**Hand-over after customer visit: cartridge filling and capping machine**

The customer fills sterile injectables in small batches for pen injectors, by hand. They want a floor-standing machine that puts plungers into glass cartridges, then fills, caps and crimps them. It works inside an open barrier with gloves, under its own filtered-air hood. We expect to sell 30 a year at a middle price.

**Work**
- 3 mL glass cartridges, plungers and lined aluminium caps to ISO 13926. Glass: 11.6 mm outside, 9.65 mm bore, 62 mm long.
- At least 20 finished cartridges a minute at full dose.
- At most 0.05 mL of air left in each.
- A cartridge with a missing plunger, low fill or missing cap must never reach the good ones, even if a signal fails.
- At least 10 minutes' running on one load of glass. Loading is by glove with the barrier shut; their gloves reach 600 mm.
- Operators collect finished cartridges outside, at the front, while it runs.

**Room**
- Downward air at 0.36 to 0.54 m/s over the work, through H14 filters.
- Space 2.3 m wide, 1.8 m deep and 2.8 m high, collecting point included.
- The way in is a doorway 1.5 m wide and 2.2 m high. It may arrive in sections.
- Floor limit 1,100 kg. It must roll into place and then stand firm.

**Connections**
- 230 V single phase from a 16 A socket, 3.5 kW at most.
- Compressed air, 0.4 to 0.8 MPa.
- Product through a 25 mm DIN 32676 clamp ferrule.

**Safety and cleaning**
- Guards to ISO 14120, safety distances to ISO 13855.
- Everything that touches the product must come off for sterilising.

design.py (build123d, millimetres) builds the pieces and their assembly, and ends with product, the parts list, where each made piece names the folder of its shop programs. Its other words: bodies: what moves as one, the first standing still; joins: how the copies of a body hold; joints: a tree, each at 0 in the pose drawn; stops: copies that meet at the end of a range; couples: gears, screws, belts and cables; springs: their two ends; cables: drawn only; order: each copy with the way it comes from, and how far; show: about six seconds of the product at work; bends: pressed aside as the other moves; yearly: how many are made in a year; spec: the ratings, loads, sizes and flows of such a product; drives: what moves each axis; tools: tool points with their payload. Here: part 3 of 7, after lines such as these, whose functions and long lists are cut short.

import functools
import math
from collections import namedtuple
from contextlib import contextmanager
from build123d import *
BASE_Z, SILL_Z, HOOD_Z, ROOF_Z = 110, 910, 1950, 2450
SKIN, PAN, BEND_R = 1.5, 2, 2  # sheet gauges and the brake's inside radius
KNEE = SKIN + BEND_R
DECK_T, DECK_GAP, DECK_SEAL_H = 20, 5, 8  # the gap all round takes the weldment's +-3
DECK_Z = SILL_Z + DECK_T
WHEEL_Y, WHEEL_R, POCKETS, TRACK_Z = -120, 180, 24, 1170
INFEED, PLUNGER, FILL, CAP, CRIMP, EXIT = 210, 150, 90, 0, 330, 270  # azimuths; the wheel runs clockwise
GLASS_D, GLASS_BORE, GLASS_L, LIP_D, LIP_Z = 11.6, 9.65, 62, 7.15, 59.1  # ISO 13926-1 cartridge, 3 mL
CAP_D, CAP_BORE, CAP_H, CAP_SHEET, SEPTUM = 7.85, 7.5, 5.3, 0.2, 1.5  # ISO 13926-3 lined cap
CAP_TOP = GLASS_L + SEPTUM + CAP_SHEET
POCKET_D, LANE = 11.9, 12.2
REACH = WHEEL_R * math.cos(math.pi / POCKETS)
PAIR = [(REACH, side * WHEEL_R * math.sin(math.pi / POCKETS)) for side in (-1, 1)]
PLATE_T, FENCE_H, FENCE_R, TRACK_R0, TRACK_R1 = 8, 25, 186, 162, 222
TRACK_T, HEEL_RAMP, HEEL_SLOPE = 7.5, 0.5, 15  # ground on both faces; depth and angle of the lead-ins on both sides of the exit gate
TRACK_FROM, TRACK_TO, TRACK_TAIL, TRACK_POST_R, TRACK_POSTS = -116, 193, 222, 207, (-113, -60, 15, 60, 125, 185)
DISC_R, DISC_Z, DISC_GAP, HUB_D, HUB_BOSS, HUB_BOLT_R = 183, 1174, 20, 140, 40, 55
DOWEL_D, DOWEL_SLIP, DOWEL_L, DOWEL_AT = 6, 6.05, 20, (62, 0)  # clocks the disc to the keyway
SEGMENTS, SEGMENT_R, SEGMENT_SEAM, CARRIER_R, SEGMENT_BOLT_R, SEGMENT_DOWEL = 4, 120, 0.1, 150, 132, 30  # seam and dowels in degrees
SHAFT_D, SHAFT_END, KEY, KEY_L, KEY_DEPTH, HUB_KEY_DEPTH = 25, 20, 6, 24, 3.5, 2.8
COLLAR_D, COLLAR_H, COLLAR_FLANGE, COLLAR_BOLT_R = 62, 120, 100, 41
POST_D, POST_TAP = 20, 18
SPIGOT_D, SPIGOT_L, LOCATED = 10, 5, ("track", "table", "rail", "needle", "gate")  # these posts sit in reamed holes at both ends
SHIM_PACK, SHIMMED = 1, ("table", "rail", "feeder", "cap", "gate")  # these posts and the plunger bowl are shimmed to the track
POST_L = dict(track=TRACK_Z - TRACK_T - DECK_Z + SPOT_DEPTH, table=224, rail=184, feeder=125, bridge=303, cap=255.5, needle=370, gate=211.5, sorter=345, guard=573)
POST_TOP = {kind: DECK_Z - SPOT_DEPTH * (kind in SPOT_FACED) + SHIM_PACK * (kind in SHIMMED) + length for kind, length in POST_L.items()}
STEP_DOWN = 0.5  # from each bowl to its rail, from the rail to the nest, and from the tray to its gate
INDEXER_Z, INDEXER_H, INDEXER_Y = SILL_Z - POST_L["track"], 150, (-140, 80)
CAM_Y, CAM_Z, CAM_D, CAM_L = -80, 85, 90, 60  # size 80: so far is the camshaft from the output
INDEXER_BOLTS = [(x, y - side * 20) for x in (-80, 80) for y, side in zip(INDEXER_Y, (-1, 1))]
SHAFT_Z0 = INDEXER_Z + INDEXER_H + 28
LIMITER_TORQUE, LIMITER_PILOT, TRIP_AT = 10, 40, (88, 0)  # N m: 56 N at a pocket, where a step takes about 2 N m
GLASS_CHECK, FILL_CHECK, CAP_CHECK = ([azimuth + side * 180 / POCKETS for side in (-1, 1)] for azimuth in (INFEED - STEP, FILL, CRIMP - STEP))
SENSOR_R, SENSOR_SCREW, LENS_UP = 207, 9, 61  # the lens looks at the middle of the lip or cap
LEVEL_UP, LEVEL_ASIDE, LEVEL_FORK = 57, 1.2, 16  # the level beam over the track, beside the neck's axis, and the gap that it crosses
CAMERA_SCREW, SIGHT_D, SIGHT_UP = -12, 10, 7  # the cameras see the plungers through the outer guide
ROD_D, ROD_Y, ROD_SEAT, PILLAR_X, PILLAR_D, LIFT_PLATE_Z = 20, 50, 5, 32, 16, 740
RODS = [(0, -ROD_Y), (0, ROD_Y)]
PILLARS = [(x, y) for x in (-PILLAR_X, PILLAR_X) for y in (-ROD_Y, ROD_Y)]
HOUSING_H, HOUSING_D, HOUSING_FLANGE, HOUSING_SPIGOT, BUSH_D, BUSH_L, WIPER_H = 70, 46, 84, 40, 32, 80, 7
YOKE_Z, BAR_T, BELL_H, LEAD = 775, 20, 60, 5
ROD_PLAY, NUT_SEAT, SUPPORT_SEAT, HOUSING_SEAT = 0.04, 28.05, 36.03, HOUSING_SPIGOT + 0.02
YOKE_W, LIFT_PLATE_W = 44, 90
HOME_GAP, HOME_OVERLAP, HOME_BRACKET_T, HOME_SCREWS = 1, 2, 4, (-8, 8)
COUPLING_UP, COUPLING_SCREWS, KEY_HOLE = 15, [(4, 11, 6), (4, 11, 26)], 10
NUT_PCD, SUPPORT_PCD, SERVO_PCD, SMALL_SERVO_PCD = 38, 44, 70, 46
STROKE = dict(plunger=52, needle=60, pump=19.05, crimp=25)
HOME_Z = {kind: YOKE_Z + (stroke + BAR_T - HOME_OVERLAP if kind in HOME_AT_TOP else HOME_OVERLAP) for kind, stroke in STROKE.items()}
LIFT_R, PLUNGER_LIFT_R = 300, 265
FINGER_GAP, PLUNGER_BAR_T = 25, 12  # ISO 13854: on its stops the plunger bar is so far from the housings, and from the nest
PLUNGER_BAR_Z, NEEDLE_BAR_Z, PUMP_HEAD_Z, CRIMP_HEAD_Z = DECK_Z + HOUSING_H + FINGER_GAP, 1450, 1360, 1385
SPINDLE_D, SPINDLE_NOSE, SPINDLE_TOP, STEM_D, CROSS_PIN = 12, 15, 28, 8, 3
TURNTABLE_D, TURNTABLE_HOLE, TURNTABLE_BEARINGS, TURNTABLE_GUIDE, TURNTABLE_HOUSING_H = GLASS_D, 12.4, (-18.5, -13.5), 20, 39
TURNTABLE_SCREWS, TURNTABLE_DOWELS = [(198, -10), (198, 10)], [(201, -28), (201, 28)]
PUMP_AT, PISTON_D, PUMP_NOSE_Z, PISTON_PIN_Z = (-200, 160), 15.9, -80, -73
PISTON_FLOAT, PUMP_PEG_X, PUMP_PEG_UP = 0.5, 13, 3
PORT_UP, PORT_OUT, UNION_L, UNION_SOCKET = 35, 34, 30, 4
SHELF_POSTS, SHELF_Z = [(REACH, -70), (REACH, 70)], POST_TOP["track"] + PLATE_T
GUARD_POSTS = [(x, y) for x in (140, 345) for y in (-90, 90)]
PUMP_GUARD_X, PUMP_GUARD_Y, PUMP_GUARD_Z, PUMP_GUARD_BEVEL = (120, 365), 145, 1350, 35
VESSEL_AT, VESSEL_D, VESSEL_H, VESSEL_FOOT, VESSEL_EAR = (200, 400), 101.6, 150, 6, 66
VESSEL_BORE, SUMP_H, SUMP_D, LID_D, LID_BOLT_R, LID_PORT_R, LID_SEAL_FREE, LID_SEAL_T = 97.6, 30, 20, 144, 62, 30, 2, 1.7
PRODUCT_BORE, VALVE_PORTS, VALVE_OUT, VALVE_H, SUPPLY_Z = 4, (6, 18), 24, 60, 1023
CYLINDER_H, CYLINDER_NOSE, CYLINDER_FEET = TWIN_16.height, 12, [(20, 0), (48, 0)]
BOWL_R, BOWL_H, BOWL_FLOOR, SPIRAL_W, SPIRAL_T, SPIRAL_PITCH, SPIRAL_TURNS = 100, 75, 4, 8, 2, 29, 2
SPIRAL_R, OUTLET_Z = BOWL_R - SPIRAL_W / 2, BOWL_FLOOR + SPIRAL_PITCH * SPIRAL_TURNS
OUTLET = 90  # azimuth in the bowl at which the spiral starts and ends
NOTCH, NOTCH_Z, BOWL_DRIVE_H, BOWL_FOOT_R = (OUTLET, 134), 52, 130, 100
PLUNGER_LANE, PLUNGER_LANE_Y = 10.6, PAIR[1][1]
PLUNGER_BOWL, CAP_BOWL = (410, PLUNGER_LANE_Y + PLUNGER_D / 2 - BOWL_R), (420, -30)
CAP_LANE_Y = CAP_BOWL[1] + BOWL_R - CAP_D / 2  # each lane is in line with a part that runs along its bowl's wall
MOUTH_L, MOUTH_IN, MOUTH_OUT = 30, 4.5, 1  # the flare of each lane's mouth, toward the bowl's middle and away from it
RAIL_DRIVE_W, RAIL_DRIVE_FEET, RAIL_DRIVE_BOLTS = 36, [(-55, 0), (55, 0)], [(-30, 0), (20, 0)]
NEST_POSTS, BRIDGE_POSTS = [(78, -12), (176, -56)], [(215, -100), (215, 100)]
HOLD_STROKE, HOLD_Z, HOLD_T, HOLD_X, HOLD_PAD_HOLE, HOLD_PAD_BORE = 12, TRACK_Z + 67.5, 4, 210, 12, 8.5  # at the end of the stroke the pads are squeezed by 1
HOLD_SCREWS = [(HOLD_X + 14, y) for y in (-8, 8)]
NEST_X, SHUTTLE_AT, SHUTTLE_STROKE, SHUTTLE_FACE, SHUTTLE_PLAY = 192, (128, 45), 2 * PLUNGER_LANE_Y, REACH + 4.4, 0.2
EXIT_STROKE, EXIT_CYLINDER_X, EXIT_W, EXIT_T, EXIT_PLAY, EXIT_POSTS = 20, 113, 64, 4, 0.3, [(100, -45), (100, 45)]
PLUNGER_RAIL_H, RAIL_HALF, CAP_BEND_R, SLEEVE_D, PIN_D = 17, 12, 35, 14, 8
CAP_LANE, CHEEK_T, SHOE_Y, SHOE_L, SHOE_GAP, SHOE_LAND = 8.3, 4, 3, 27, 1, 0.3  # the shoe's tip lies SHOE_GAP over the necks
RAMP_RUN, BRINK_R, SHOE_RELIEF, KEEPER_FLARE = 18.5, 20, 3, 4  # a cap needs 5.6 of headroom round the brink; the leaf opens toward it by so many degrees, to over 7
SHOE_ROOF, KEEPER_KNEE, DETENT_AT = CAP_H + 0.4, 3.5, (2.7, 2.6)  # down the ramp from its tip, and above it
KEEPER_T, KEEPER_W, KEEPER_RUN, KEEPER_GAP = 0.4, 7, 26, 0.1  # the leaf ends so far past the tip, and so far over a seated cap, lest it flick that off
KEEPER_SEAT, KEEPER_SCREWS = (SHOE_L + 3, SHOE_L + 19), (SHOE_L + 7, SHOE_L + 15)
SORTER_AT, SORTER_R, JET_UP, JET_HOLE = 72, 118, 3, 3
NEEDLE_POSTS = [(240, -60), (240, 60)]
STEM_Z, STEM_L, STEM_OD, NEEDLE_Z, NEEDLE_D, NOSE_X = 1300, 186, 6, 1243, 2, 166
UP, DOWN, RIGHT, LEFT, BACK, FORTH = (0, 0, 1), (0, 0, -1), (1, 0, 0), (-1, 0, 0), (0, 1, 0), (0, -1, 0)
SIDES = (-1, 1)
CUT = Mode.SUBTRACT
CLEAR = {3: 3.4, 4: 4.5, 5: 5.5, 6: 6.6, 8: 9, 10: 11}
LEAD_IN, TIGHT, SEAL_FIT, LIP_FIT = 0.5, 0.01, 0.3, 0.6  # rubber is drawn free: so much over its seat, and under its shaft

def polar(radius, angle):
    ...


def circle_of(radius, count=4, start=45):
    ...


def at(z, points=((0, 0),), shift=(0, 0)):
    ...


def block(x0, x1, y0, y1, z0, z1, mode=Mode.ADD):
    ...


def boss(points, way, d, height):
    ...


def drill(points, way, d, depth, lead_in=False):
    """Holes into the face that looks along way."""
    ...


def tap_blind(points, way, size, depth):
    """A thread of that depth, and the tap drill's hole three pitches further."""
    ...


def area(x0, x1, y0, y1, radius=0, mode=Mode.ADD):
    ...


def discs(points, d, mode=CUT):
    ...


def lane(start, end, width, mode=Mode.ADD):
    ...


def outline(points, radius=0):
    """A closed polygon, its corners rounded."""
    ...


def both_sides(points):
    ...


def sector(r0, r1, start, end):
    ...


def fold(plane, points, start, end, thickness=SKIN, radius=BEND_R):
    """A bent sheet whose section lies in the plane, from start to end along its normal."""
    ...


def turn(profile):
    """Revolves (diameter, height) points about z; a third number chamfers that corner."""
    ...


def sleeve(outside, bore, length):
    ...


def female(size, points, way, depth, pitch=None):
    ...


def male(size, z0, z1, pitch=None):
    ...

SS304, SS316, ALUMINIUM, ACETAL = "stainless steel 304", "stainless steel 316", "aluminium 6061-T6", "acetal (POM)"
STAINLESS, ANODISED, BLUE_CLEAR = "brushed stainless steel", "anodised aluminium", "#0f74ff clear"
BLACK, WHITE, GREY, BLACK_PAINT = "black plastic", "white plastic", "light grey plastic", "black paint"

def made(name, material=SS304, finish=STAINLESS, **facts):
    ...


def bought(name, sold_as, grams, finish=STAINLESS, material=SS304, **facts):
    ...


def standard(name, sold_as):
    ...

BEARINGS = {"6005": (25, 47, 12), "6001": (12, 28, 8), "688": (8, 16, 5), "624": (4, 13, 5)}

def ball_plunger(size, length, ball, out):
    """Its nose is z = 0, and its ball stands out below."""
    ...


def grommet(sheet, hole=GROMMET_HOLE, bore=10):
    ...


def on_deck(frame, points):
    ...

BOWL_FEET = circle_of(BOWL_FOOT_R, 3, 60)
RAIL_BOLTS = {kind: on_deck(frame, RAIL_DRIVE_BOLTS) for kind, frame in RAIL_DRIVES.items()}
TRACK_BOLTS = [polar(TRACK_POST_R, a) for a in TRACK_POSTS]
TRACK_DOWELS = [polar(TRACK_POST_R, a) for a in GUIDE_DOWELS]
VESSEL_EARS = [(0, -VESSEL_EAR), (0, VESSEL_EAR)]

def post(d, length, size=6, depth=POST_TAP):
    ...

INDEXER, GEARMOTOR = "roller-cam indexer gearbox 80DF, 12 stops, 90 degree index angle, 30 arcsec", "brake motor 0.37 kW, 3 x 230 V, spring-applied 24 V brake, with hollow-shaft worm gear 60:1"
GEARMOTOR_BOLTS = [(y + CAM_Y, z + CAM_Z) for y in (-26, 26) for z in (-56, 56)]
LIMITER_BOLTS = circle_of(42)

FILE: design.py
@bought("Indexer", INDEXER, 19600, "#3b5f8a paint", "cast iron",
        threads=female(8, at(0, INDEXER_BOLTS), DOWN, 16) + female(6, [(-100, y, z) for y, z in GEARMOTOR_BOLTS], LEFT, 14) + female(4, [(100, CAM_Y + 40, CAM_Z)], RIGHT, 10)
        + female(4, at(INDEXER_H, [TRIP_AT]), UP, 10))
def make_indexer():
    with BuildPart() as part:
        with BuildSketch():
            area(-100, 100, *INDEXER_Y, 6)
        extrude(amount=INDEXER_H)
        boss(at(INDEXER_H), UP, 130, 4)
        drill(at(INDEXER_H + 4), UP, 80.05, 84)
        drill([(100, CAM_Y, CAM_Z)], RIGHT, 20.05, 200)
        drill([(CAM_L / 2 + 1, CAM_Y, CAM_Z)], RIGHT, CAM_D + 2, CAM_L + 2)
        drill(at(0, INDEXER_BOLTS), DOWN, 8, 16)
        drill([(-100, y, z) for y, z in GEARMOTOR_BOLTS], LEFT, 6, 14)
        drill([(100, CAM_Y + 40, CAM_Z)], RIGHT, 4, 10)
        drill(at(INDEXER_H, [TRIP_AT]), UP, 4, 10)
    return part.part


@bought("Indexer turret", INDEXER, 3500, "steel", "alloy steel 42CrMo4", threads=female(6, at(INDEXER_H + 18, LIMITER_BOLTS), UP, 12))
def make_indexer_turret():
    top = INDEXER_H + 18
    with BuildPart() as part:
        turn([(0, 70.05), (68, 70.05), (68, 112), (80, 112), (80, top - 13.95), (110, top - 13.95), (110, top, 1), (0, top)])
        drill(at(top, LIMITER_BOLTS), UP, 6, 12)
        drill(at(top), UP, LIMITER_PILOT + 2 * TIGHT, 4, lead_in=True)
    return part.part


@bought("Indexer camshaft", INDEXER, 3400, "steel", "case-hardening steel 16MnCr5")
def make_indexer_camshaft():  # along z, with the timing flag at its upper end
    with BuildPart() as part:
        turn([(0, -205), (20, -205, 1), (20, 100.05), (36, 100.05), (36, 116), (0, 116)])
        Cylinder(CAM_D / 2, CAM_L)  # the cam, without its rib
        block(-6, 6, 0, 26, 104, 114)
        block(-3, 3, -13, -6.5, -195, -125)  # its parallel key
    return part.part


@bought("Gearmotor", GEARMOTOR, 10500, "#3b5f8a paint", "aluminium A380")
def make_gearmotor():  # its hollow shaft lies along z, its flange at z = 0
    with BuildPart() as part:
        block(-34, 34, -65, 65, -8, 0)
        boss(at(0), DOWN, 70, 24)
        block(-46, 46, -46, 46, -104, -24)
        boss([(-46, 40, -68)], LEFT, 100, 16)
        boss([(-62, 40, -68)], LEFT, 112, 200)
        boss([(-262, 40, -68)], LEFT, 118, 70)
        block(-190, -110, 0, 80, -150, -115)
        drill(at(0), UP, 35.05, 104)
        drill(at(-22), UP, 45, 80)
        drill([(y - CAM_Y, z - CAM_Z, 0) for y, z in GEARMOTOR_BOLTS], UP, CLEAR[6], 8)
    return part.part


@bought("Gearmotor shaft", GEARMOTOR, 1000, "steel", "steel C45")
def make_gearmotor_shaft():
    with BuildPart() as part:
        turn([(20, -104), (35, -104), (35, -101.95), (44, -101.95), (44, -22.05), (35, -22.05), (35, -4), (20, -4)])
        block(-3, 3, -13.2, 0, -104, -4, CUT)
    return part.part


@bought("Cam sensor", "inductive proximity switch 24 V PNP, block type", 25, "#e07a1a plastic", "PBT-GF30")
def make_cam_sensor():
    with BuildPart() as part:
        block(-12, 12, -9, 9, 0, 18)
        drill(at(18), UP, CLEAR[4], 18)
    return part.part


LIMITER_H, LIMITER_SCREW = 56, (19, 6, 45)


@bought("Torque limiter", f"ball-detent torque limiter {LIMITER_TORQUE} N m, single position, with trip ring, piloted flange to 25 mm clamping hub", 1700, "blackened steel", "steel C45",
        threads=female(5, [(LIMITER_SCREW[0], -0.75, LIMITER_SCREW[2])], BACK, 14))
def make_torque_limiter():  # its clamp sets the wheel's phase and holds 34 N m; it comes back in at that phase only
    with BuildPart() as part:
        turn([(0, -3), (LIMITER_PILOT, -3, LEAD_IN), (LIMITER_PILOT, 0), (100, 0), (100, 10), (64, 10), (64, 26), (70, 26), (70, 32), (52, 32),
              (52, LIMITER_H, 1), (SHAFT_D, LIMITER_H, LEAD_IN), (SHAFT_D, 10), (0, 10)])
        block(0, 30, -0.75, 0.75, 34, LIMITER_H, CUT)
        drill(at(10, LIMITER_BOLTS), UP, CLEAR[6], 10)
        drill([LIMITER_SCREW], FORTH, 9, 20)
        drill([LIMITER_SCREW], BACK, CLEAR[5], 6)
        drill([LIMITER_SCREW], BACK, 5, 30)
    return part.part


@bought("Trip switch", "inductive proximity switch 24 V PNP, on its bracket", 60, "#e07a1a plastic", "PBT-GF30")
def make_trip_switch():  # loses the limiter's trip ring as that lifts, which stops the wheel and every lift
    with BuildPart() as part:
        block(-18, 7, -9, 9, 0, 4)
        block(-18, -8, -9, 9, 4, 50)
        block(37 - TRIP_AT[0], -18, -6, 6, 42, 50)
        drill(at(4), UP, CLEAR[4], 4)
    return part.part


@made("Wheel collar")
def make_wheel_collar():
    outside, seat = BEARINGS["6005"][1] - TIGHT, COLLAR_H - BEARINGS["6005"][2] - WIPER_H
    with BuildPart() as part:
        turn([(30, -10), (HOUSING_SPIGOT, -10, LEAD_IN), (HOUSING_SPIGOT, 0), (COLLAR_FLANGE, 0, LEAD_IN), (COLLAR_FLANGE, 10, 1), (COLLAR_D, 10),
              (COLLAR_D, COLLAR_H, 1), (outside, COLLAR_H, LEAD_IN), (outside, seat), (40, seat), (40, seat - 3), (30, seat - 3)])
        drill(at(10, circle_of(COLLAR_BOLT_R)), UP, CLEAR[6], 10)
    return part.part


@bought("Shaft seal", "rotary shaft seal 25 x 47 x 7, FKM", 15, "black rubber", "rubber FKM")
def make_shaft_seal():
    with BuildPart() as part:
        turn([(42, 0), (47 + SEAL_FIT, 0), (47 + SEAL_FIT, WIPER_H), (SHAFT_D - LIP_FIT, WIPER_H), (SHAFT_D - LIP_FIT, 4), (42, 4)])
    return part.part


HUB_H = 2 * PLATE_T + DISC_GAP
THREAD_Z = (DISC_Z + HUB_H - 4, DISC_Z + HUB_H + 26)
KEY_Z = DISC_Z + HUB_H / 2 - 1
JOURNAL_Z, SHAFT_SLIP, SHAFT_SEAT = DECK_Z + COLLAR_H - WIPER_H - BEARINGS["6005"][2], SHAFT_D - 2 * TIGHT, SHAFT_D + TIGHT


@made("Wheel shaft")
def make_wheel_shaft():  # slips through its bearing as far as the seat
    with BuildPart() as part:
        turn([(0, SHAFT_Z0), (SHAFT_SLIP, SHAFT_Z0, LEAD_IN), (SHAFT_SLIP, JOURNAL_Z), (SHAFT_SEAT, JOURNAL_Z), (SHAFT_SEAT, DISC_Z, 1), (SHAFT_END - 0.03, DISC_Z),
              (SHAFT_END - 0.03, THREAD_Z[0], LEAD_IN), (12, THREAD_Z[0]), (12, THREAD_Z[1], 1.2), (0, THREAD_Z[1])])
        with BuildSketch(Plane.YZ.offset(SHAFT_END / 2 - KEY_DEPTH)):  # keyway to DIN 6885
            lane((0, KEY_Z - (KEY_L - KEY) / 2), (0, KEY_Z + (KEY_L - KEY) / 2), KEY)
        extrude(amount=KEY, mode=CUT)
    return part.part


@bought("Key", "parallel key DIN 6885 A 6 x 6 x 24", 6)
def make_key():
    with BuildPart() as part:
        with BuildSketch(Plane.YZ):
            SlotOverall(KEY_L, KEY, rotation=90)
        extrude(amount=KEY)
    return part.part


@made("Wheel hub")
def make_wheel_hub():
    with BuildPart() as part:
        turn([(SHAFT_END, 0, LEAD_IN), (HUB_BOSS - 0.05, 0, LEAD_IN), (HUB_BOSS - 0.05, PLATE_T), (HUB_D, PLATE_T, LEAD_IN), (HUB_D, HUB_H - PLATE_T, LEAD_IN),
              (HUB_BOSS - 0.05, HUB_H - PLATE_T), (HUB_BOSS - 0.05, HUB_H, LEAD_IN), (SHAFT_END, HUB_H, LEAD_IN)])
        block(0, SHAFT_END / 2 + HUB_KEY_DEPTH, -KEY / 2, KEY / 2, 0, HUB_H, CUT)
        drill(at(HUB_H - PLATE_T, circle_of(HUB_BOLT_R)), UP, 5, DISC_GAP)
        drill(at(HUB_H - PLATE_T, [DOWEL_AT]), UP, DOWEL_D - 2 * TIGHT, DISC_GAP)
    return part.part

@standard("Hand nut", "DIN466 M12")
def make_hand_nut():
    with BuildPart() as part:
        turn([(12, 0), (24, 0), (24, 15.6), (48, 15.6), (48, 27.6), (12, 27.6)])
    return part.part


SEGMENT_TURNS = [Rot(0, 0, 360 * k / SEGMENTS) for k in range(SEGMENTS)]
SEGMENT_DOWELS = [polar(SEGMENT_BOLT_R, side * SEGMENT_DOWEL) for side in SIDES]
CARRIER_DOWELS = [p for spin in SEGMENT_TURNS for p in on_deck(spin, SEGMENT_DOWELS)]
CARRIER_BOLTS = circle_of(SEGMENT_BOLT_R, SEGMENTS, 0)


@made("Star disc", ALUMINIUM, ANODISED)
def make_star_disc():  # carries the segments, and stays on its shaft, clear of the track
    with BuildPart() as part:
        with BuildSketch():
            Circle(CARRIER_R)
            Circle(HUB_BOSS / 2, mode=CUT)
            discs(circle_of(HUB_BOLT_R), CLEAR[5])
            discs([DOWEL_AT], DOWEL_D + 2 * TIGHT)
            discs(CARRIER_DOWELS, DOWEL_D - 2 * TIGHT)
            discs(CARRIER_BOLTS, 6)
        extrude(amount=PLATE_T)
    return part.part


@made("Star segment", ACETAL, BLACK)
def make_star_segment():  # drawn upside down; with its thumb screw out it lifts off at the exit, where nothing hangs over the wheel
    half = 180 / SEGMENTS - SEGMENT_SEAM
    with BuildPart() as part:
        with BuildSketch():
            add(sector(SEGMENT_R, DISC_R, -half, half))
            with PolarLocations(WHEEL_R + 5, POCKETS, 180 / POCKETS):
                SlotCenterToCenter(10, POCKET_D, mode=CUT)
            discs(CARRIER_BOLTS[:1], CLEAR[6])
            discs(SEGMENT_DOWELS, DOWEL_SLIP)
        extrude(amount=HUB_H)
        drill(at(HUB_H), UP, 2 * CARRIER_R + 1, PLATE_T)
    return part.part


def exit_tongue(root, play):
    """From the root out to the outer guide, under both cartridges at the exit."""
    y, radius = EXIT_W / 2 - play, FENCE_R - play
    x = math.sqrt(radius**2 - y**2)
    sides = Wire.make_polygon([(x, y), (root, y), (root, -y), (x, -y)], close=False)
    return Face(Wire([*sides.edges(), Edge.make_three_point_arc((x, -y), (radius, 0), (x, y))]))


def heel_ramp(frame, y, toward, x0, x1):
    """Bevels the upper edge that runs along x at y; the metal lies toward that side of it."""
    run = HEEL_RAMP / math.tan(math.radians(HEEL_SLOPE))
    wedge = outline([(y, -HEEL_RAMP), (y + 2 * toward * run, HEEL_RAMP), (y, HEEL_RAMP)])
    extrude(frame * (Plane.YZ.offset((x0 + x1) / 2) * wedge), amount=(x1 - x0) / 2, both=True, mode=CUT)


TRACK_RAMPS = [(Rot(0, 0, EXIT), side * EXIT_W / 2, side, TRACK_R0 - 10, math.sqrt(FENCE_R**2 - EXIT_W**2 / 4)) for side in SIDES]
GATE_RAMPS = [(Location(), side * (EXIT_W / 2 - EXIT_PLAY), -side, EXIT_CYLINDER_X - 10, FENCE_R) for side in SIDES]


@made("Track")
def make_track():  # the cartridges slide on it; good ones drop through the exit gate, and the others where it ends
    crimper = Rot(0, 0, CRIMP)
    with BuildPart() as part:
        with BuildSketch():
            add(sector(TRACK_R0, TRACK_R1, TRACK_FROM, TRACK_TO))
            add(sector(TRACK_R0, FENCE_R - 0.3, TRACK_TO, TRACK_TAIL))
            add(Rot(0, 0, EXIT) * exit_tongue(TRACK_R0 - 20, 0), mode=CUT)
            discs(TRACK_BOLTS, SPIGOT_D)
            discs(TRACK_DOWELS + on_deck(crimper, TURNTABLE_DOWELS), DOWEL_D - 2 * TIGHT)
            discs(on_deck(Rot(0, 0, PLUNGER), PAIR), SLEEVE_D)
            discs(on_deck(crimper, TURNTABLE_SCREWS), 5)
        extrude(amount=-TRACK_T)
        drill(at(0, on_deck(crimper, PAIR)), UP, TURNTABLE_HOLE, TRACK_T, lead_in=True)
        for ramp in TRACK_RAMPS:
            heel_ramp(*ramp)
    return part.part


def on_guide(angles, aside=0):
    return [Rot(0, 0, a) * Pos(SENSOR_R, aside) for a in angles]


SENSOR_SCREWS = [tuple(spot.position)[:2] for spot in on_guide(GLASS_CHECK + FILL_CHECK + CAP_CHECK, SENSOR_SCREW) + on_guide(FILL_CHECK, CAMERA_SCREW)]


@made("Outer guide", ACETAL, BLACK)
def make_outer_guide():
    with BuildPart() as part:
        extrude(sector(FENCE_R, TRACK_R1, TRACK_FROM, TRACK_TO), amount=FENCE_H)
        drill(at(FENCE_H, TRACK_BOLTS), UP, CLEAR[6], FENCE_H)
        drill(at(FENCE_H, TRACK_DOWELS), UP, DOWEL_SLIP, FENCE_H)
        tap_blind(at(FENCE_H, SENSOR_SCREWS), UP, 4, 14)
        for angle in FILL_CHECK:
            drill([(*polar(TRACK_R1, angle), SIGHT_UP)], (*polar(1, angle), 0), SIGHT_D, TRACK_R1 - DISC_R)
    return part.part


def sensor_foot():
    block(-16, 8, 0, SENSOR_SCREW + 5, 0, 4)
    drill([(0, SENSOR_SCREW, 4)], UP, CLEAR[4], 4)


@bought("Photo sensor", "laser contrast sensor 24 V PNP, 1 mm spot, taught to glass or to bright metal", 20, BLACK, "PBT-GF30")
def make_photo_sensor():
    with BuildPart() as part:
        sensor_foot()
        block(-16, -7, -6, 6, 0, LENS_UP - FENCE_H + 5)
        boss([(-16, 0, LENS_UP - FENCE_H)], LEFT, 4, 2)
    return part.part


@bought("Level sensor", "laser fork sensor 24 V PNP, through-beam of 0.3 mm, 1 ms, on its bracket", 35, BLACK, "PBT-GF30")
def make_level_sensor():  # its beam passes beside the jet, and only a full neck bends it onto the receiver
    inner, outer = (WHEEL_R - SENSOR_R + side * LEVEL_FORK / 2 for side in SIDES)
    beam, arch = LEVEL_UP - FENCE_H, GLASS_L + 4 - FENCE_H
    with BuildPart() as part:
        sensor_foot()
        block(outer, -7, -4, 8, 0, arch + 4)
        block(inner, outer, 4, 8, arch, arch + 4)
        block(inner - 6, inner, -4, 8, beam - 3, arch + 4)
        drill([(outer, LEVEL_ASIDE, beam)], LEFT, 1, 1)
        drill([(inner, 0, beam)], RIGHT, 1, 1)
    return part.part


@bought("Camera", "vision sensor 24 V 3 W, on its bracket", 75, "#e8c21a plastic", "PBT-GF30")
def make_camera():
    face = TRACK_R1 - SENSOR_R + 2
    with BuildPart() as part:
        block(-8, face, CAMERA_SCREW - 6, CAMERA_SCREW + 6, 0, 4)
        block(face, face + 30, -12, 12, -34, 4)
        boss([(face, 0, SIGHT_UP - FENCE_H)], LEFT, SIGHT_D, 1.5)
        drill([(0, CAMERA_SCREW, 4)], UP, CLEAR[4], 4)
    return part.part


# ================================================================ screw lift
@made("Rod housing")
def make_rod_housing():
    seat = HOUSING_H - BUSH_L - WIPER_H
    with BuildPart() as part:
        turn([(22, -DECK_T), (HOUSING_SPIGOT, -DECK_T, LEAD_IN), (HOUSING_SPIGOT, 0), (HOUSING_FLANGE, 0, LEAD_IN), (HOUSING_FLANGE, 10, 1), (HOUSING_D, 10),
              (HOUSING_D, HOUSING_H, 1), (BUSH_D - TIGHT, HOUSING_H, LEAD_IN), (BUSH_D - TIGHT, seat), (22, seat)])
        drill([(side * PILLAR_X, 0, 10) for side in SIDES], UP, CLEAR[6], 10)
    return part.part


@bought("Ball bushing", "linear ball bearing LM20LUU", 180, "steel", "bearing steel 100Cr6")
def make_ball_bushing():
    return sleeve(BUSH_D, ROD_D + ROD_PLAY, BUSH_L)


@bought("Wiper", "rod wiper 20 x 32 x 7, FKM", 6, "black rubber", "rubber FKM")
def make_wiper():
    with BuildPart() as part:
        turn([(26, 0), (BUSH_D + SEAL_FIT, 0), (BUSH_D + SEAL_FIT, WIPER_H), (ROD_D - LIP_FIT, WIPER_H), (ROD_D - LIP_FIT, 4), (26, 4)])
    return part.part


@made("Lift pillar")
def make_lift_pillar():
    return post(PILLAR_D, SILL_Z - LIFT_PLATE_Z)


def lift_rod(yoke_z, bar_z):
    return post(ROD_D, bar_z + ROD_SEAT - (yoke_z + BAR_T - ROD_SEAT), 8, 20)


@made("Plunger lift rod", "hardened shaft steel", "chrome")
def make_plunger_lift_rod():
    return lift_rod(YOKE_Z, PLUNGER_BAR_Z)


@made("Needle lift rod", "hardened shaft steel", "chrome")
def make_needle_lift_rod():
    return lift_rod(YOKE_Z + STROKE["needle"], NEEDLE_BAR_Z)


@made("Head lift rod", "hardened shaft steel", "chrome")
def make_head_lift_rod():
    return lift_rod(YOKE_Z, PUMP_HEAD_Z)


def stop_sleeve(kind):
    """Rides on one rod, and meets its housing at the top of the stroke."""
    return sleeve(32, ROD_D + 1, SILL_Z - YOKE_Z - BAR_T - STROKE[kind])


@made("Plunger stop", "TPU", "#d9a520 plastic")
def make_plunger_stop():
    return stop_sleeve("plunger")


@made("Needle stop", "TPU", "#d9a520 plastic")
def make_needle_stop():
    return stop_sleeve("needle")


@made("Pump stop", "TPU", "#d9a520 plastic")
def make_pump_stop():
    return stop_sleeve("pump")


@made("Crimp stop", "TPU", "#d9a520 plastic")
def make_crimp_stop():
    return stop_sleeve("crimp")


def rod_seats(x, z, way, thickness):
    drill(at(z, RODS, (x, 0)), way, ROD_D + ROD_PLAY, ROD_SEAT, lead_in=True)
    drill(at(z, RODS, (x, 0)), way, CLEAR[8], thickness)


@made("Lift yoke", ALUMINIUM, ANODISED)
def make_lift_yoke():
    with BuildPart() as part:
        with BuildSketch():
            RectangleRounded(YOKE_W, 132, 6)
            discs(circle_of(NUT_PCD / 2), 5)
        extrude(amount=BAR_T)
        drill(at(BAR_T), UP, NUT_SEAT, BAR_T, lead_in=True)
        rod_seats(0, BAR_T, UP, BAR_T)
    return part.part


@made("Lift plate", ALUMINIUM, ANODISED)
def make_lift_plate():
    with BuildPart() as part:
        with BuildSketch():
            RectangleRounded(LIFT_PLATE_W, 126, 6)
            discs(PILLARS, CLEAR[6])
            discs(circle_of(SUPPORT_PCD / 2), 4)
            discs(circle_of(SERVO_PCD / 2), 5)
            discs(RODS, 6)  # buffers
        extrude(amount=-BAR_T)
        drill(at(0), UP, SUPPORT_SEAT, BAR_T, lead_in=True)
        tap_blind([(LIFT_PLATE_W / 2, y, -BAR_T / 2) for y in HOME_SCREWS], RIGHT, 3, 10)
    return part.part


@made("Home bracket")
def make_home_bracket():  # the yoke passes the switch sideways, and cannot strike it; a hole for each kind of lift
    with BuildPart() as part:
        with BuildSketch(Plane.YZ):
            area(-15, 15, LIFT_PLATE_Z - BAR_T + 2, max(HOME_Z.values()) + 12, 3)
            discs([(0, z) for z in set(HOME_Z.values())], 8)  # M8 x 1
            discs([(y, LIFT_PLATE_Z - BAR_T / 2) for y in HOME_SCREWS], CLEAR[3])
        extrude(amount=HOME_BRACKET_T)
    return part.part


@made("Motor bell", ALUMINIUM, ANODISED)
def make_motor_bell():
    with BuildPart() as part:
        turn([(50.03, 0, LEAD_IN), (82, 0, LEAD_IN), (82, BELL_H, LEAD_IN), (36, BELL_H), (36, BELL_H + 3, LEAD_IN), (25, BELL_H + 3), (25, BELL_H - 6), (50.03, BELL_H - 6)])
        drill(at(0, circle_of(SERVO_PCD / 2)), DOWN, CLEAR[5], BELL_H)
        drill([(41, y, COUPLING_UP + z) for x, y, z in COUPLING_SCREWS], RIGHT, KEY_HOLE, 24)  # in line with the coupling's screws
    return part.part


BALL_SCREW, SUPPORT = "ball screw SFU1605 C7, ends machined", "screw support FK12 with paired angular-contact bearings"
LIFT_SERVO, HEAD_SERVO = "AC servo motor 400 W 230 V, 1.27 N m, 17-bit absolute encoder, 24 V brake", "AC servo motor 100 W 230 V, 0.32 N m, 17-bit absolute encoder"
CRIMP_SERVO = f"{HEAD_SERVO}, 24 V brake"


@bought("Ball screw", BALL_SCREW, 240, "steel", "bearing steel 100Cr6", threads=male(12, -32, -20, 1))
def make_ball_screw():
    with BuildPart() as part:
        turn([(0, -47), (10, -47, LEAD_IN), (10, -32), (12, -32), (12, 12), (16, 12), (16, 135, 1), (0, 135)])
    return part.part


@bought("Ball nut", BALL_SCREW, 190, "steel", "bearing steel 100Cr6")
def make_ball_nut():
    with BuildPart() as part:
        turn([(16.1, -10), (48, -10), (48, 0), (28, 0), (28, 32, LEAD_IN), (16.1, 32)])
        for side in SIDES:
            block(side * 20, side * 25, -24, 24, -10, 0, CUT)
        drill(at(0, circle_of(NUT_PCD / 2)), UP, CLEAR[5], 10)
    return part.part


@bought("Screw support", SUPPORT, 200, "blackened steel", "steel C45")
def make_screw_support():
    with BuildPart() as part:
        boss(at(0), DOWN, 36, 15)
        with BuildSketch():
            RectangleRounded(44, 44, 6)
            discs(circle_of(SUPPORT_PCD / 2), CLEAR[4])
        extrude(amount=10)
        drill(at(10), UP, 17.05, 25)
    return part.part


@bought("Support rings", SUPPORT, 50, "steel", "bearing steel 100Cr6", threads=female(12, at(-32), DOWN, 12, 1))
def make_support_rings():
    with BuildPart() as part:
        turn([(12, -32), (19, -32), (19, -15.02), (17, -15.02), (17, 10.02), (19, 10.02), (19, 12), (12, 12)])
    return part.part


@bought("Coupling", "clamping disc coupling 32 x 32, bores 10 and 14", 55, ANODISED, ALUMINIUM, threads=female(3, [(-0.5, y, z) for x, y, z in COUPLING_SCREWS], RIGHT, 10))
def make_coupling():
    with BuildPart() as part:
        turn([(14, 0), (32, 0), (32, 12), (28, 12), (28, 20), (32, 20), (32, 32), (10, 32), (10, 16), (14, 16)])
        for z in (0, 21):
            block(-0.5, 0.5, 0, 16, z, z + 11, CUT)
        drill(COUPLING_SCREWS, LEFT, 6, 12)
        drill(COUPLING_SCREWS, RIGHT, CLEAR[3], 4)
        drill(COUPLING_SCREWS, RIGHT, 3, 20)
    return part.part


def servo(side, length, pilot, pcd, size, shaft, flange):
    """Its flange is z = 0 and its shaft points up."""
    with BuildPart() as part:
        with BuildSketch():
            RectangleRounded(side, side, 3)
            discs(circle_of(pcd / 2), CLEAR[size])
        extrude(amount=-flange)
        with BuildSketch():
            Rectangle(side, side)
            with Locations(*circle_of(side / math.sqrt(2))):
                RectangleRounded(0.4 * side + 1, 0.4 * side + 1, 4, mode=CUT)
        extrude(amount=-length)
        boss(at(0), UP, pilot, 2.5)
        for z in (0.4 * length, 0.85 * length):  # keyed sockets for power and encoder
            block(side / 2, side / 2 + 12, -9, 9, -z - 8, -z + 8)
        drill(at(2.5), UP, shaft + 0.05, 12.5)
        drill(at(-10), UP, 0.5 * side, 0.5 * length)
    return part.part


def servo_shaft(side, length, shaft, out):
    with BuildPart() as part:
        turn([(0, -9.95 - 0.5 * length), (0.5 * side - 0.1, -9.95 - 0.5 * length), (0.5 * side - 0.1, -10.05), (shaft, -10.05), (shaft, out, LEAD_IN), (0, out)])
    return part.part


@bought("Lift servo", LIFT_SERVO, 1350, BLACK_PAINT, ALUMINIUM)
def make_lift_servo():
    return servo(60, 150, 50, SERVO_PCD, 5, 14, 8)


@bought("Lift servo rotor", LIFT_SERVO, 400, "steel", "steel C45")
def make_lift_servo_rotor():
    return servo_shaft(60, 150, 14, 30)


@bought("Home switch", "inductive proximity switch M8 x 1, 4 mm range, 24 V PNP", 20, threads=male(8, 0, 45, 1))
def make_home_switch():
    with BuildPart() as part:
        turn([(0, -8), (7, -8), (7, 0), (8, 0), (8, 45, LEAD_IN), (0, 45)])
    return part.part


@bought("Buffer", "rubber buffer 15 x 27 with M6 stud", 12, "black rubber", "rubber NR", threads=male(6, 0, -12))
def make_buffer():
    with BuildPart() as part:
        turn([(0, -12), (6, -12), (6, 0), (15, 0), (15, YOKE_Z - LIFT_PLATE_Z - 8, 1), (0, YOKE_Z - LIFT_PLATE_Z - 8)])
    return part.part


# ================================================================ plunger station
def lift_bar(lift_r, thickness, nose, neck, nose_x=(NOSE_X, 191)):
    """A T that reaches from the two rods in to the pockets, under or over them."""
    half = [(nose_x[0], nose), (nose_x[1], nose), (nose_x[1] + 20, neck), (lift_r - 40, neck), (lift_r - 18, 66), (lift_r + 18, 66)]
    extrude(outline(both_sides(half), 8), amount=thickness)
    rod_seats(lift_r, 0, DOWN, thickness)


@made("Plunger bar", ALUMINIUM, ANODISED)
def make_plunger_bar():
    with BuildPart() as part:
        lift_bar(PLUNGER_LIFT_R, PLUNGER_BAR_T, 35, 28)
        drill(at(0, PAIR), DOWN, CLEAR[5], PLUNGER_BAR_T)
    return part.part


PLUNGER_FLOOR_Z = DECK_Z + SHIM_PACK + BOWL_DRIVE_H + OUTLET_Z - 2 * STEP_DOWN
PLUNGER_RAIL_Z = POST_TOP["rail"]


@made("Plunger pin", SS316)
def make_plunger_pin():
    length = PLUNGER_FLOOR_Z - PLUNGER_BAR_Z - PLUNGER_BAR_T
    with BuildPart() as part:
        turn([(0, 0), (12, 0, LEAD_IN), (12, 17, LEAD_IN), (PIN_D, 17), (PIN_D, length, LEAD_IN), (0, length)])
        tap_blind(at(0), DOWN, 5, 10)
    return part.part


@made("Plunger sleeve", SS316)
def make_plunger_sleeve():  # its taper squeezes the plunger to less than the cartridge's bore
    length = TRACK_Z - PLUNGER_RAIL_Z - PLUNGER_RAIL_H - 0.3
    with BuildPart() as part:
        turn([(9.4, 0), (SLEEVE_D + 0.03, 0, LEAD_IN), (SLEEVE_D + 0.03, -TRACK_T), (17, -TRACK_T), (17, -length, LEAD_IN), (12, -length), (9.4, 12 - length)])
    return part.part


def mouth(start, y, width):
    """The flare that gathers parts from anywhere on the spiral into the lane."""
    near, far = y - width / 2, y + width / 2
    return outline([(start - MOUTH_L, near), (start, near - MOUTH_IN), (start + 10, near - MOUTH_IN), (start + 10, far + MOUTH_OUT), (start, far + MOUTH_OUT), (start - MOUTH_L, far)])


@made("Plunger rail", SS316)
def make_plunger_rail():  # one straight lane on a vibrating drive, 1 clear of the bowl and of the nest
    start, y, (x0, ear) = PLUNGER_BOWL[0] - 1, PLUNGER_LANE_Y, RAIL_BOLTS["plunger"][0]
    with BuildPart() as part:
        with BuildSketch() as plan:
            area(NEST_X + 1, start, y - RAIL_HALF, y + RAIL_HALF)
            area(x0 - 12, start, y, ear + 10)
            fillet(plan.vertices().filter_by(lambda v: v.Y > y and NEST_X + 1 < v.X < start), 7)
            discs(RAIL_BOLTS["plunger"], CLEAR[5])
        extrude(amount=PLUNGER_RAIL_H)
        with BuildSketch(Plane.XY.offset(PLUNGER_FLOOR_Z + STEP_DOWN - PLUNGER_RAIL_Z)):
            area(NEST_X, start, y - PLUNGER_LANE / 2, y + PLUNGER_LANE / 2)
            add(mouth(start, y, PLUNGER_LANE))
        extrude(amount=PLUNGER_RAIL_H, mode=CUT)
    return part.part


SHUTTLE_SEAT = Pos(*SHUTTLE_AT) * Rot(0, 0, -90)


@made("Plunger nest", SS316)
def make_plunger_nest():  # the shuttle's floor; its fence closes the pockets, but for one door in line with the rail
    floor, fence, y, half = PLUNGER_FLOOR_Z - PLUNGER_RAIL_Z, REACH + PLUNGER_LANE / 2, PLUNGER_LANE_Y, PLUNGER_LANE / 2
    with BuildPart() as part:
        extrude(outline([(66, -24), (160, -24), (160, -70), (NEST_X, -70), (NEST_X, 86), (160, 86), (160, 40), (66, 40)], 7), amount=PLUNGER_RAIL_H)
        with BuildSketch(Plane.XY.offset(floor)):
            area(0, fence, -100, 100)
            add(outline([(fence - 1, y - half), (NEST_X + 1, y - half - 1), (NEST_X + 1, y + half + 1), (fence - 1, y + half)]))
        extrude(amount=PLUNGER_RAIL_H, mode=CUT)
        drill(at(0, PAIR), DOWN, PIN_D + 0.3, floor)
        drill(at(0, NEST_POSTS), DOWN, SPIGOT_D, floor)
        drill(at(0, on_deck(SHUTTLE_SEAT, CYLINDER_FEET)), DOWN, 5, floor)
    return part.part


@made("Plunger shuttle", ACETAL, WHITE)
def make_plunger_shuttle():  # run out, its far pocket takes a plunger at the door; back home, the near one does, and both lie over the pins
    (x, y), under, half = SHUTTLE_AT, PLUNGER_FLOOR_Z - PLUNGER_RAIL_Z + SHUTTLE_PLAY, PLUNGER_LANE / 2
    with BuildPart() as part:
        with BuildSketch(Plane.XY.offset(under)) as plan:
            add(outline([(REACH - 16, -36), (SHUTTLE_FACE, -36), (SHUTTLE_FACE, y + 14), (x - 29, y + 14), (x - 29, y), (REACH - 16, y)]))
            fillet(plan.vertices().sort_by_distance((REACH - 16, y, 0))[0], 5)
            for pocket in PAIR:
                lane(pocket, (NEST_X, pocket[1]), PLUNGER_LANE, CUT)
            chamfer(plan.vertices().filter_by(lambda v: v.X > REACH + 1 and abs(v.Y) < PLUNGER_LANE_Y + half + 1), 1)
        extrude(amount=PLATE_T)
        block(x - 29, x + 27, y, y + 14, 0.5, under)
        drill(at(0, on_deck(SHUTTLE_SEAT, [p[:2] for p in CYLINDER_TOP_HOLES])), DOWN, CLEAR[4], under + PLATE_T)
    return part.part


RAIL_DRIVE_H = POST_L["rail"] - POST_L["feeder"]


@bought("Rail drive", "vibratory linear feeder drive, counterbalanced, 230 V 15 VA", 1400, STAINLESS, "cast iron", threads=female(5, at(RAIL_DRIVE_H, RAIL_DRIVE_BOLTS), UP, 10))
def make_rail_drive():
    half, reach = RAIL_DRIVE_W / 2, RAIL_DRIVE_FEET[1][0]
    with BuildPart() as part:
        block(-reach - 10, reach + 10, -half, half, 0, 8)
        block(10 - reach, reach - 10, -half, half, 8, 36)
        block(10 - reach, reach - 10, -half, half, RAIL_DRIVE_H - 12, RAIL_DRIVE_H)
        for x in (14 - reach, reach - 17):
            block(x, x + 3, 3 - half, half - 3, 36, RAIL_DRIVE_H - 12)
        drill(at(8, RAIL_DRIVE_FEET), UP, CLEAR[6], 8)
        drill(at(RAIL_DRIVE_H, RAIL_DRIVE_BOLTS), UP, 5, 10)
    return part.part


# The hold-down clamps both cartridges on their sleeves, with 60 N each, before the pins rise; a plunger drags on its glass with 30 N at most.
HOLD_SEAT = Location(Plane((HOLD_X, 0, HOLD_Z + HOLD_T + CYLINDER_NOSE), x_dir=UP, z_dir=LEFT))


@made("Hold down")
def make_hold_down():  # the necks pass through it, so that nothing touches or covers their sealing faces
    with BuildPart() as part:
        with BuildSketch():
            area(NOSE_X, HOLD_X - 2, -36, 36, 6)
            discs(PAIR, HOLD_PAD_HOLE)
            discs([(HOLD_X - z, y) for x, y, z in CYLINDER_FACE_HOLES], CLEAR[4])
        extrude(amount=HOLD_T)
    return part.part


@bought("Hold down pad", "grommet 8.5 x 12 x 4, platinum-cured silicone", 1, "white rubber", "silicone")
def make_hold_down_pad():  # bears on the glass's shoulder, and evens out the two lengths
    return grommet(HOLD_T, HOLD_PAD_HOLE, HOLD_PAD_BORE)


@made("Hold down bridge")
def make_hold_down_bridge():
    x, y = BRIDGE_POSTS[1]
    with BuildPart() as part:
        with BuildSketch():
            add(outline(both_sides([(HOLD_X + 2, 55), (x - 14, y - 14), (x - 14, y + 14), (x + 14, y + 14), (HOLD_X + 32, 55)]), 6))
            discs(BRIDGE_POSTS, CLEAR[6])
            discs(HOLD_SCREWS, CLEAR[5])
        extrude(amount=PLATE_T)
    return part.part


@made("Hold down seat", ALUMINIUM, ANODISED)
def make_hold_down_seat():
    feet = [(HOLD_X, y, HOLD_SEAT.position.Z + x - POST_TOP["bridge"] - PLATE_T) for x, y in CYLINDER_FEET]
    with BuildPart() as part:
        block(HOLD_X, HOLD_X + 25, -15, 15, 0, 70)
        tap_blind(at(0, HOLD_SCREWS), DOWN, 5, 11)
        tap_blind(feet, LEFT, 5, 12)
    return part.part


# ================================================================ bowl feeders
@bought("Bowl drive", "vibratory bowl drive 170, 230 V 60 VA, on rubber feet", 9000, STAINLESS, "cast iron", threads=female(10, at(BOWL_DRIVE_H), UP, 22))
def make_bowl_drive():
    with BuildPart() as part:
        turn([(0, 0), (170, 0), (170, 114, 2), (150, 114), (150, 118), (176, 118), (176, BOWL_DRIVE_H, 1), (0, BOWL_DRIVE_H)])
        with BuildSketch():
            for foot in BOWL_FEET:
                lane((0, 0), foot, 24)
            discs(BOWL_FEET, CLEAR[6])
        extrude(amount=8)
        drill(at(BOWL_DRIVE_H), UP, 10, 22)
    return part.part


def track_height(azimuth):
    """Of the spiral's last turn, over the bowl's underside."""
    return OUTLET_Z - SPIRAL_PITCH * (OUTLET - azimuth) / 360


JET_Z = track_height(SORTER_AT) + JET_UP


@made("Bowl floor", SS316)
def make_bowl_floor():  # the spiral is welded into the notch in its rim, and rises from it without a step
    with BuildPart() as part:
        with BuildSketch():
            Circle(BOWL_R)
            Circle(CLEAR[10] / 2, mode=CUT)
            add(sector(BOWL_R - SPIRAL_W - 0.1, BOWL_R + 5, OUTLET - 0.1, OUTLET + 1 + 360 * SPIRAL_T / SPIRAL_PITCH), mode=CUT)
        extrude(amount=BOWL_FLOOR)
    return part.part


@made("Bowl wall", SS316)
def make_bowl_wall():
    with BuildPart() as part:
        turn([(2 * BOWL_R, 0), (2 * (BOWL_R + SKIN), 0), (2 * (BOWL_R + SKIN), BOWL_H), (2 * BOWL_R, BOWL_H)])
        extrude(Pos(0, 0, NOTCH_Z) * sector(BOWL_R - 5, BOWL_R + 5, *NOTCH), amount=BOWL_H, mode=CUT)
        drill([(*polar(BOWL_R + 3, SORTER_AT), JET_Z)], (*polar(1, SORTER_AT), 0), JET_HOLE, 5)  # for the cap sorter's jet
    return part.part


@made("Bowl spiral", SS316)
def make_bowl_spiral():  # carries one file along the wall; a second part abreast falls back
    with BuildPart() as part:
        with BuildLine() as path:
            Helix(SPIRAL_PITCH, SPIRAL_PITCH * SPIRAL_TURNS, SPIRAL_R)
        with BuildSketch(Plane(path.line @ 0, x_dir=RIGHT, z_dir=path.line % 0)):
            Rectangle(SPIRAL_W, SPIRAL_T)
        sweep(path=path.line, is_frenet=True)
    return part.part


@made("Bowl wiper", SS316)
def make_bowl_wiper():  # sweeps off what is stacked or lies on its side; a plunger is alike at both ends
    wall, (out, along) = BOWL_R - 0.25, polar(32, 130)
    with BuildPart() as part:
        fold(Plane.XY, [(wall, -7), (wall, 7), (wall + out, 7 + along)], 0, 10)
    return part.part


@made("Bowl cone", SS316)
def make_bowl_cone():
    with BuildPart() as part:
        turn([(CLEAR[10], 0), (80, 0), (80, 6), (24, 16), (CLEAR[10], 16)])
    return part.part


# The cap sorter: a distance sensor looks down on each cap just before the outlet. One that lies open side up reads 3.6 lower
# inside its rim, and a puff of filtered air through the wall blows it off the spiral, back into the bowl.
SORTER_JET_Z = POST_TOP["feeder"] + BOWL_DRIVE_H + JET_Z - DECK_Z


@made("Sorter post")
def make_sorter_post():
    with BuildPart() as part:
        add(post(POST_D, POST_L["sorter"]))
        drill([(POST_D / 2, 0, SORTER_JET_Z)], RIGHT, 5, POST_D)
    return part.part


@bought("Sorter nozzle", "air nozzle 1 mm, M5, with push-in fitting for 4 mm hose, stainless", 8, threads=male(5, 0, -POST_D))
def make_sorter_nozzle():
    tip = BOWL_R + SKIN + 1 - SORTER_R - POST_D / 2
    with BuildPart() as part:
        turn([(1, tip), (3, tip), (4, -POST_D), (5, -POST_D), (5, 0), (9, 0), (9, 14, 1), (4, 14), (4, 2), (1, 2)])
    return part.part


@bought("Sorter sensor", "laser distance sensor 24 V PNP, 0.05 mm, 1.5 ms, on its bracket", 60, BLACK, "PBT-GF30")
def make_sorter_sensor():
    beam = BOWL_R - CAP_D / 2 - SORTER_R
    with BuildPart() as part:
        block(beam, 10, -10, 10, 0, 4)
        block(beam - 10, beam + 10, -12, 12, 0, 40)
        boss([(beam, 0, 0)], DOWN, 6, 1.5)
        drill(at(4), UP, CLEAR[6], 4)
    return part.part


CAP_RAIL_Z = POST_TOP["cap"] + RAIL_DRIVE_H
CAP_FLOOR_Z = POST_TOP["feeder"] + BOWL_DRIVE_H + OUTLET_Z - STEP_DOWN


def cap_lane(half, run_out):
    y, bend = CAP_LANE_Y, WHEEL_R + CAP_BEND_R
    area(bend, CAP_BOWL[0] - 1 + run_out, y - half, y + half)
    with Locations((bend, y - CAP_BEND_R)):
        add(sector(CAP_BEND_R - half, CAP_BEND_R + half, 90, 180))
    area(WHEEL_R - half, WHEEL_R + half, SHOE_Y + SHOE_L - run_out, y - CAP_BEND_R)


@made("Cap rail", SS316)
def make_cap_rail():  # on a vibrating drive, 1 clear of the bowl
    (x0, _), (x1, y1) = RAIL_BOLTS["cap"]
    with BuildPart() as part:
        with BuildSketch() as plan:
            cap_lane(RAIL_HALF, 0)
            area(x0 - 13, x1 + 13, CAP_LANE_Y, y1 + 13)
            fillet(plan.vertices().filter_by(lambda v: v.Y > CAP_LANE_Y and x0 - 14 < v.X < x1 + 14), 7)
            discs(RAIL_BOLTS["cap"], CLEAR[5])
        extrude(amount=PLATE_T)
        with BuildSketch(Plane.XY.offset(CAP_FLOOR_Z - CAP_RAIL_Z)):
            cap_lane(CAP_LANE / 2, 5)
            add(mouth(CAP_BOWL[0] - 1, CAP_LANE_Y, CAP_LANE))
        extrude(amount=PLATE_T, mode=CUT)
    return part.part


# The shoe, in x along the lane and y up from its tip: the first cap hangs over the tip between two sprung balls,
# its front lip 1.6 below the top of the neck, which passes under the ramp and draws it off.
SHOE_Z = TRACK_Z + GLASS_L + SHOE_GAP
RAMP_H, RAIL_TOP = CAP_FLOOR_Z - SHOE_Z, CAP_RAIL_Z + PLATE_T - SHOE_Z
RAMP_SLOPE = math.degrees(math.atan2(RAMP_H - SHOE_LAND, RAMP_RUN))
RAMP = Pos(0, SHOE_LAND) * Rot(0, 0, RAMP_SLOPE)


def on_ramp(down, above):
    return on_deck(RAMP, [(-down, above)])[0]


@made("Cap ramp", SS316)
def make_cap_ramp():  # dressed flush with the lane after welding; its underside rises toward the coming necks
    with BuildPart() as part:
        with BuildSketch() as side:
            add(outline([(0, 0), (SHOE_L, SHOE_RELIEF), (SHOE_L, RAMP_H), (RAMP_RUN, RAMP_H), (0, SHOE_LAND)]))
            fillet(side.vertices().sort_by_distance((RAMP_RUN, RAMP_H, 0))[0], BRINK_R)
        extrude(amount=PLATE_T / 2, both=True)
    return part.part


@made("Cap cheek", SS316)
def make_cap_cheek():
    x, y = on_ramp(*DETENT_AT)
    with BuildPart() as part:
        with BuildSketch():
            add(outline([(SHOE_L, 0), (SHOE_L, RAIL_TOP), (RAMP_RUN - 3.5, RAIL_TOP), on_ramp(6, SHOE_ROOF + SKIN), (x - 3, y - 3), (x + 3, y - 3), (x + 5, 0)]))
            discs([(x, y)], 3)
        extrude(amount=CHEEK_T / 2, both=True)
    return part.part


@made("Cap keeper", "stainless spring steel 301", flexible=True)
def make_cap_keeper():  # a leaf spring: it roofs the ramp, gives 0.5 N/mm over the cap that is drawn off, and runs on to wipe that down on its neck
    (x0, y0), level = on_ramp(KEEPER_KNEE, SHOE_ROOF), RAIL_TOP + CHEEK_T
    crest = x0 + (level - y0) / math.tan(math.radians(RAMP_SLOPE + KEEPER_FLARE))
    tip = (-KEEPER_RUN, TRACK_Z + CAP_TOP + KEEPER_GAP - SHOE_Z)
    with BuildPart() as part:
        fold(Plane.XY, [tip, (x0, y0), (crest, level), (KEEPER_SEAT[1], level)], -KEEPER_W / 2, KEEPER_W / 2, KEEPER_T)
        drill([(x, level, 0) for x in KEEPER_SCREWS], FORTH, CLEAR[3], KEEPER_T)
    return part.part

@made("Keeper seat", SS316)
def make_keeper_seat():  # bridges the lane
    with BuildPart() as part:
        block(*KEEPER_SEAT, RAIL_TOP, RAIL_TOP + CHEEK_T, -RAIL_HALF, RAIL_HALF)
        drill([(x, RAIL_TOP, 0) for x in KEEPER_SCREWS], FORTH, 3, CHEEK_T)
    return part.part


@bought("Cap detent", "spring ball plunger M3 x 7, stainless, 0.5 N", 0.3, threads=male(3, 0, 7))
def make_cap_detent():
    return ball_plunger(3, 7, 1.5, 0.5)


# ================================================================ filling station and pumps
@made("Needle bar", ALUMINIUM, ANODISED)
def make_needle_bar():
    with BuildPart() as part:
        lift_bar(LIFT_R, BAR_T, 35, 16)
        drill(at(0, PAIR), DOWN, STEM_OD + 0.1, BAR_T)
        drill([(NOSE_X, y, BAR_T / 2) for x, y in PAIR], LEFT, 4, REACH - NOSE_X)
    return part.part


@made("Needle stem", SS316)
def make_needle_stem():
    return sleeve(STEM_OD, NEEDLE_D, STEM_L)


@made("Needle", SS316)
def make_needle():
    return sleeve(NEEDLE_D, 1.4, STEM_Z + 10 - NEEDLE_Z)


@made("Needle bridge")
def make_needle_bridge():
    x, y = NEEDLE_POSTS[1]
    with BuildPart() as part:
        with BuildSketch():
            add(outline(both_sides([(NOSE_X, 38), (194, 38), (x - 14, y + 14), (x + 14, y + 14), (x + 14, y - 14), (212, 20)]), 6))
            discs(NEEDLE_POSTS, SPIGOT_D)
            discs(PAIR, SLEEVE_D)
        extrude(amount=PLATE_T)
        drill([(NOSE_X, y, PLATE_T / 2) for x, y in PAIR], LEFT, 4, REACH - NOSE_X)
    return part.part


GUIDE_SHANK = SLEEVE_D - 0.05


@made("Needle guide", ACETAL, WHITE)
def make_needle_guide():
    with BuildPart() as part:
        turn([(STEM_OD + 0.2, -30), (10, -30), (GUIDE_SHANK, -22), (GUIDE_SHANK, PLATE_T), (20, PLATE_T), (20, 22, 2), (STEM_OD + 0.2, 22)])
    return part.part


@made("Pump shelf")
def make_pump_shelf():
    with BuildPart() as part:
        with BuildSketch():
            area(REACH - 24, REACH + 24, -84, 84, 8)
            discs(SHELF_POSTS, SPIGOT_D)
            discs(PAIR, CLEAR[6])
            discs([(x + PUMP_PEG_X, y) for x, y in PAIR], CROSS_PIN - 2 * TIGHT)  # pegs that clock the pumps' ports
        extrude(amount=PLATE_T)
    return part.part


PUMP = "ceramic rotary piston pump 15.9 mm, 3.77 mL, 316L jacket"


@bought("Pump cylinder", PUMP, 380, threads=female(6, at(0), DOWN, 9))
def make_pump_cylinder():
    with BuildPart() as part:
        turn([(0, 0), (36, 0, 1), (36, 80, 1), (PISTON_D + 0.02, 80, LEAD_IN), (PISTON_D + 0.02, 11), (0, 11)])
        for side in SIDES:
            boss([(side * 16, 0, PORT_UP)], (side, 0, 0), 6, PORT_OUT - 16)
        drill([(PORT_OUT, 0, PORT_UP)], RIGHT, 3, 2 * PORT_OUT)
        drill(at(0), DOWN, 6, 9)
        drill([(PUMP_PEG_X, 0, 0)], DOWN, CROSS_PIN + 0.2, PUMP_PEG_UP + 1)
    return part.part


@bought("Pump piston", PUMP, 75, WHITE, "ceramic")
def make_pump_piston():  # its flat opens one port at a time; the slot in its stem floats on the release pin
    tip, neck = SHELF_Z + 12 - PUMP_HEAD_Z, PUMP_NOSE_Z - 6
    with BuildPart() as part:
        turn([(0, tip), (PISTON_D, tip), (PISTON_D, neck, 1), (STEM_D, neck), (STEM_D, PISTON_PIN_Z + 6, LEAD_IN), (0, PISTON_PIN_Z + 6)])
        block(PISTON_D / 2 - 2, PISTON_D, -8, 8, tip, tip + 28, CUT)
        with BuildSketch(Plane.XZ):
            lane((-PISTON_FLOAT, PISTON_PIN_Z), (PISTON_FLOAT, PISTON_PIN_Z), CROSS_PIN + 0.03)
        extrude(amount=STEM_D, both=True, mode=CUT)
    return part.part


@bought("Release pin", "quick-release pin 3 x 15 with sprung ball and knob, stainless", 4)
def make_release_pin():  # with the head up and this pulled, the piston drops clear and the pump comes off its thumb screw
    grip = SPINDLE_NOSE / 2
    with BuildPart() as part:
        turn([(0, -grip - 3), (CROSS_PIN, -grip - 3, 0.3), (CROSS_PIN, grip), (6, grip), (6, grip + 5), (10, grip + 5), (10, grip + 9, 1), (0, grip + 9)])
        with Locations((CROSS_PIN / 2 - 0.35, 0, -grip - 0.7)):
            Sphere(0.75)
    return part.part


@bought("Tube union", "sanitary mini clamp union DIN 32676: weld ferrule for 6 mm tube, gasket, clamp and crimped hose tail, 316L", 55, material=SS316)
def make_tube_union():  # the tube ends at z = 0, and the hose is crimped into the upper end
    low, high = -UNION_SOCKET, UNION_L - UNION_SOCKET
    with BuildPart() as part:
        turn([(6, low), (9, low), (9, 3), (30, 3, 2), (30, 13, 2), (9, 13), (9, high), (6, high), (6, 14), (PRODUCT_BORE, 14), (PRODUCT_BORE, 0), (6, 0)])
    return part.part


PUMP_GUARD_TOP = POST_TOP["guard"] + SKIN


def pump_guard_section(inset=0):
    y, top, bevel = PUMP_GUARD_Y - inset, PUMP_GUARD_TOP - inset, PUMP_GUARD_BEVEL
    return [(y, PUMP_GUARD_Z), (y, top - bevel), (y - bevel, top), (bevel - y, top), (-y, top - bevel), (-y, PUMP_GUARD_Z)]


@made("Pump guard")
def make_pump_guard():
    with BuildPart() as part:
        fold(Plane.YZ, pump_guard_section(), *PUMP_GUARD_X)
        drill(at(PUMP_GUARD_TOP, GUARD_POSTS), UP, CLEAR[6], SKIN)
    return part.part


@made("Pump guard front")
def make_pump_guard_front():
    with BuildPart() as part:
        extrude(outline(pump_guard_section(), KNEE), amount=SKIN)
    return part.part


NIPPLE_Z, NIPPLE_ANGLES, NIPPLE_L = 12, (165, 195), 30
NIPPLE_END = VESSEL_D / 2 + NIPPLE_L
LID_BOLTS = circle_of(LID_BOLT_R, 3, 24)
LID_PORTS = {name: Rot(0, 0, 72 * k) * Pos(LID_PORT_R, 0) for k, name in enumerate(("supply", "vent", "probe", "left", "right"))}


@made("Vessel floor", SS316)
def make_vessel_floor():
    with BuildPart() as part:
        with BuildSketch():
            Circle(VESSEL_D / 2 + 4)
            lane(*VESSEL_EARS, 22)
            discs(VESSEL_EARS, CLEAR[6])
        extrude(amount=VESSEL_FOOT)
    return part.part


@made("Vessel sump", SS316)
def make_vessel_sump():  # its cone drains to the two outlets
    low = NIPPLE_Z - PRODUCT_BORE / 2 - LEAD_IN
    with BuildPart() as part:
        turn([(0, 0), (VESSEL_D, 0, LEAD_IN), (VESSEL_D, SUMP_H), (VESSEL_BORE, SUMP_H), (SUMP_D, low + 7), (SUMP_D, low), (0, low)])
        for angle in NIPPLE_ANGLES:
            drill([(*polar(VESSEL_D / 2, angle), NIPPLE_Z)], (*polar(1, angle), 0), PRODUCT_BORE, (VESSEL_D - SUMP_D) / 2 + 1)
    return part.part


@made("Vessel shell", SS316)
def make_vessel_shell():
    return sleeve(VESSEL_D, VESSEL_BORE, VESSEL_H)


def lid_ring(bore, hole, thickness):
    with BuildPart() as part:
        with BuildSketch():
            Circle(LID_D / 2)
            Circle(bore / 2, mode=CUT)
            discs(LID_BOLTS, hole)
        extrude(amount=thickness)
    return part.part


@made("Vessel flange", SS316)
def make_vessel_flange():
    return lid_ring(VESSEL_BORE, 6, VESSEL_FOOT)


@bought("Vessel gasket", "full-face flange gasket 144 x 98 x 2, platinum-cured silicone", 20, "white rubber", "silicone")
def make_vessel_gasket():  # drawn free
    return lid_ring(VESSEL_BORE, CLEAR[6], LID_SEAL_FREE)
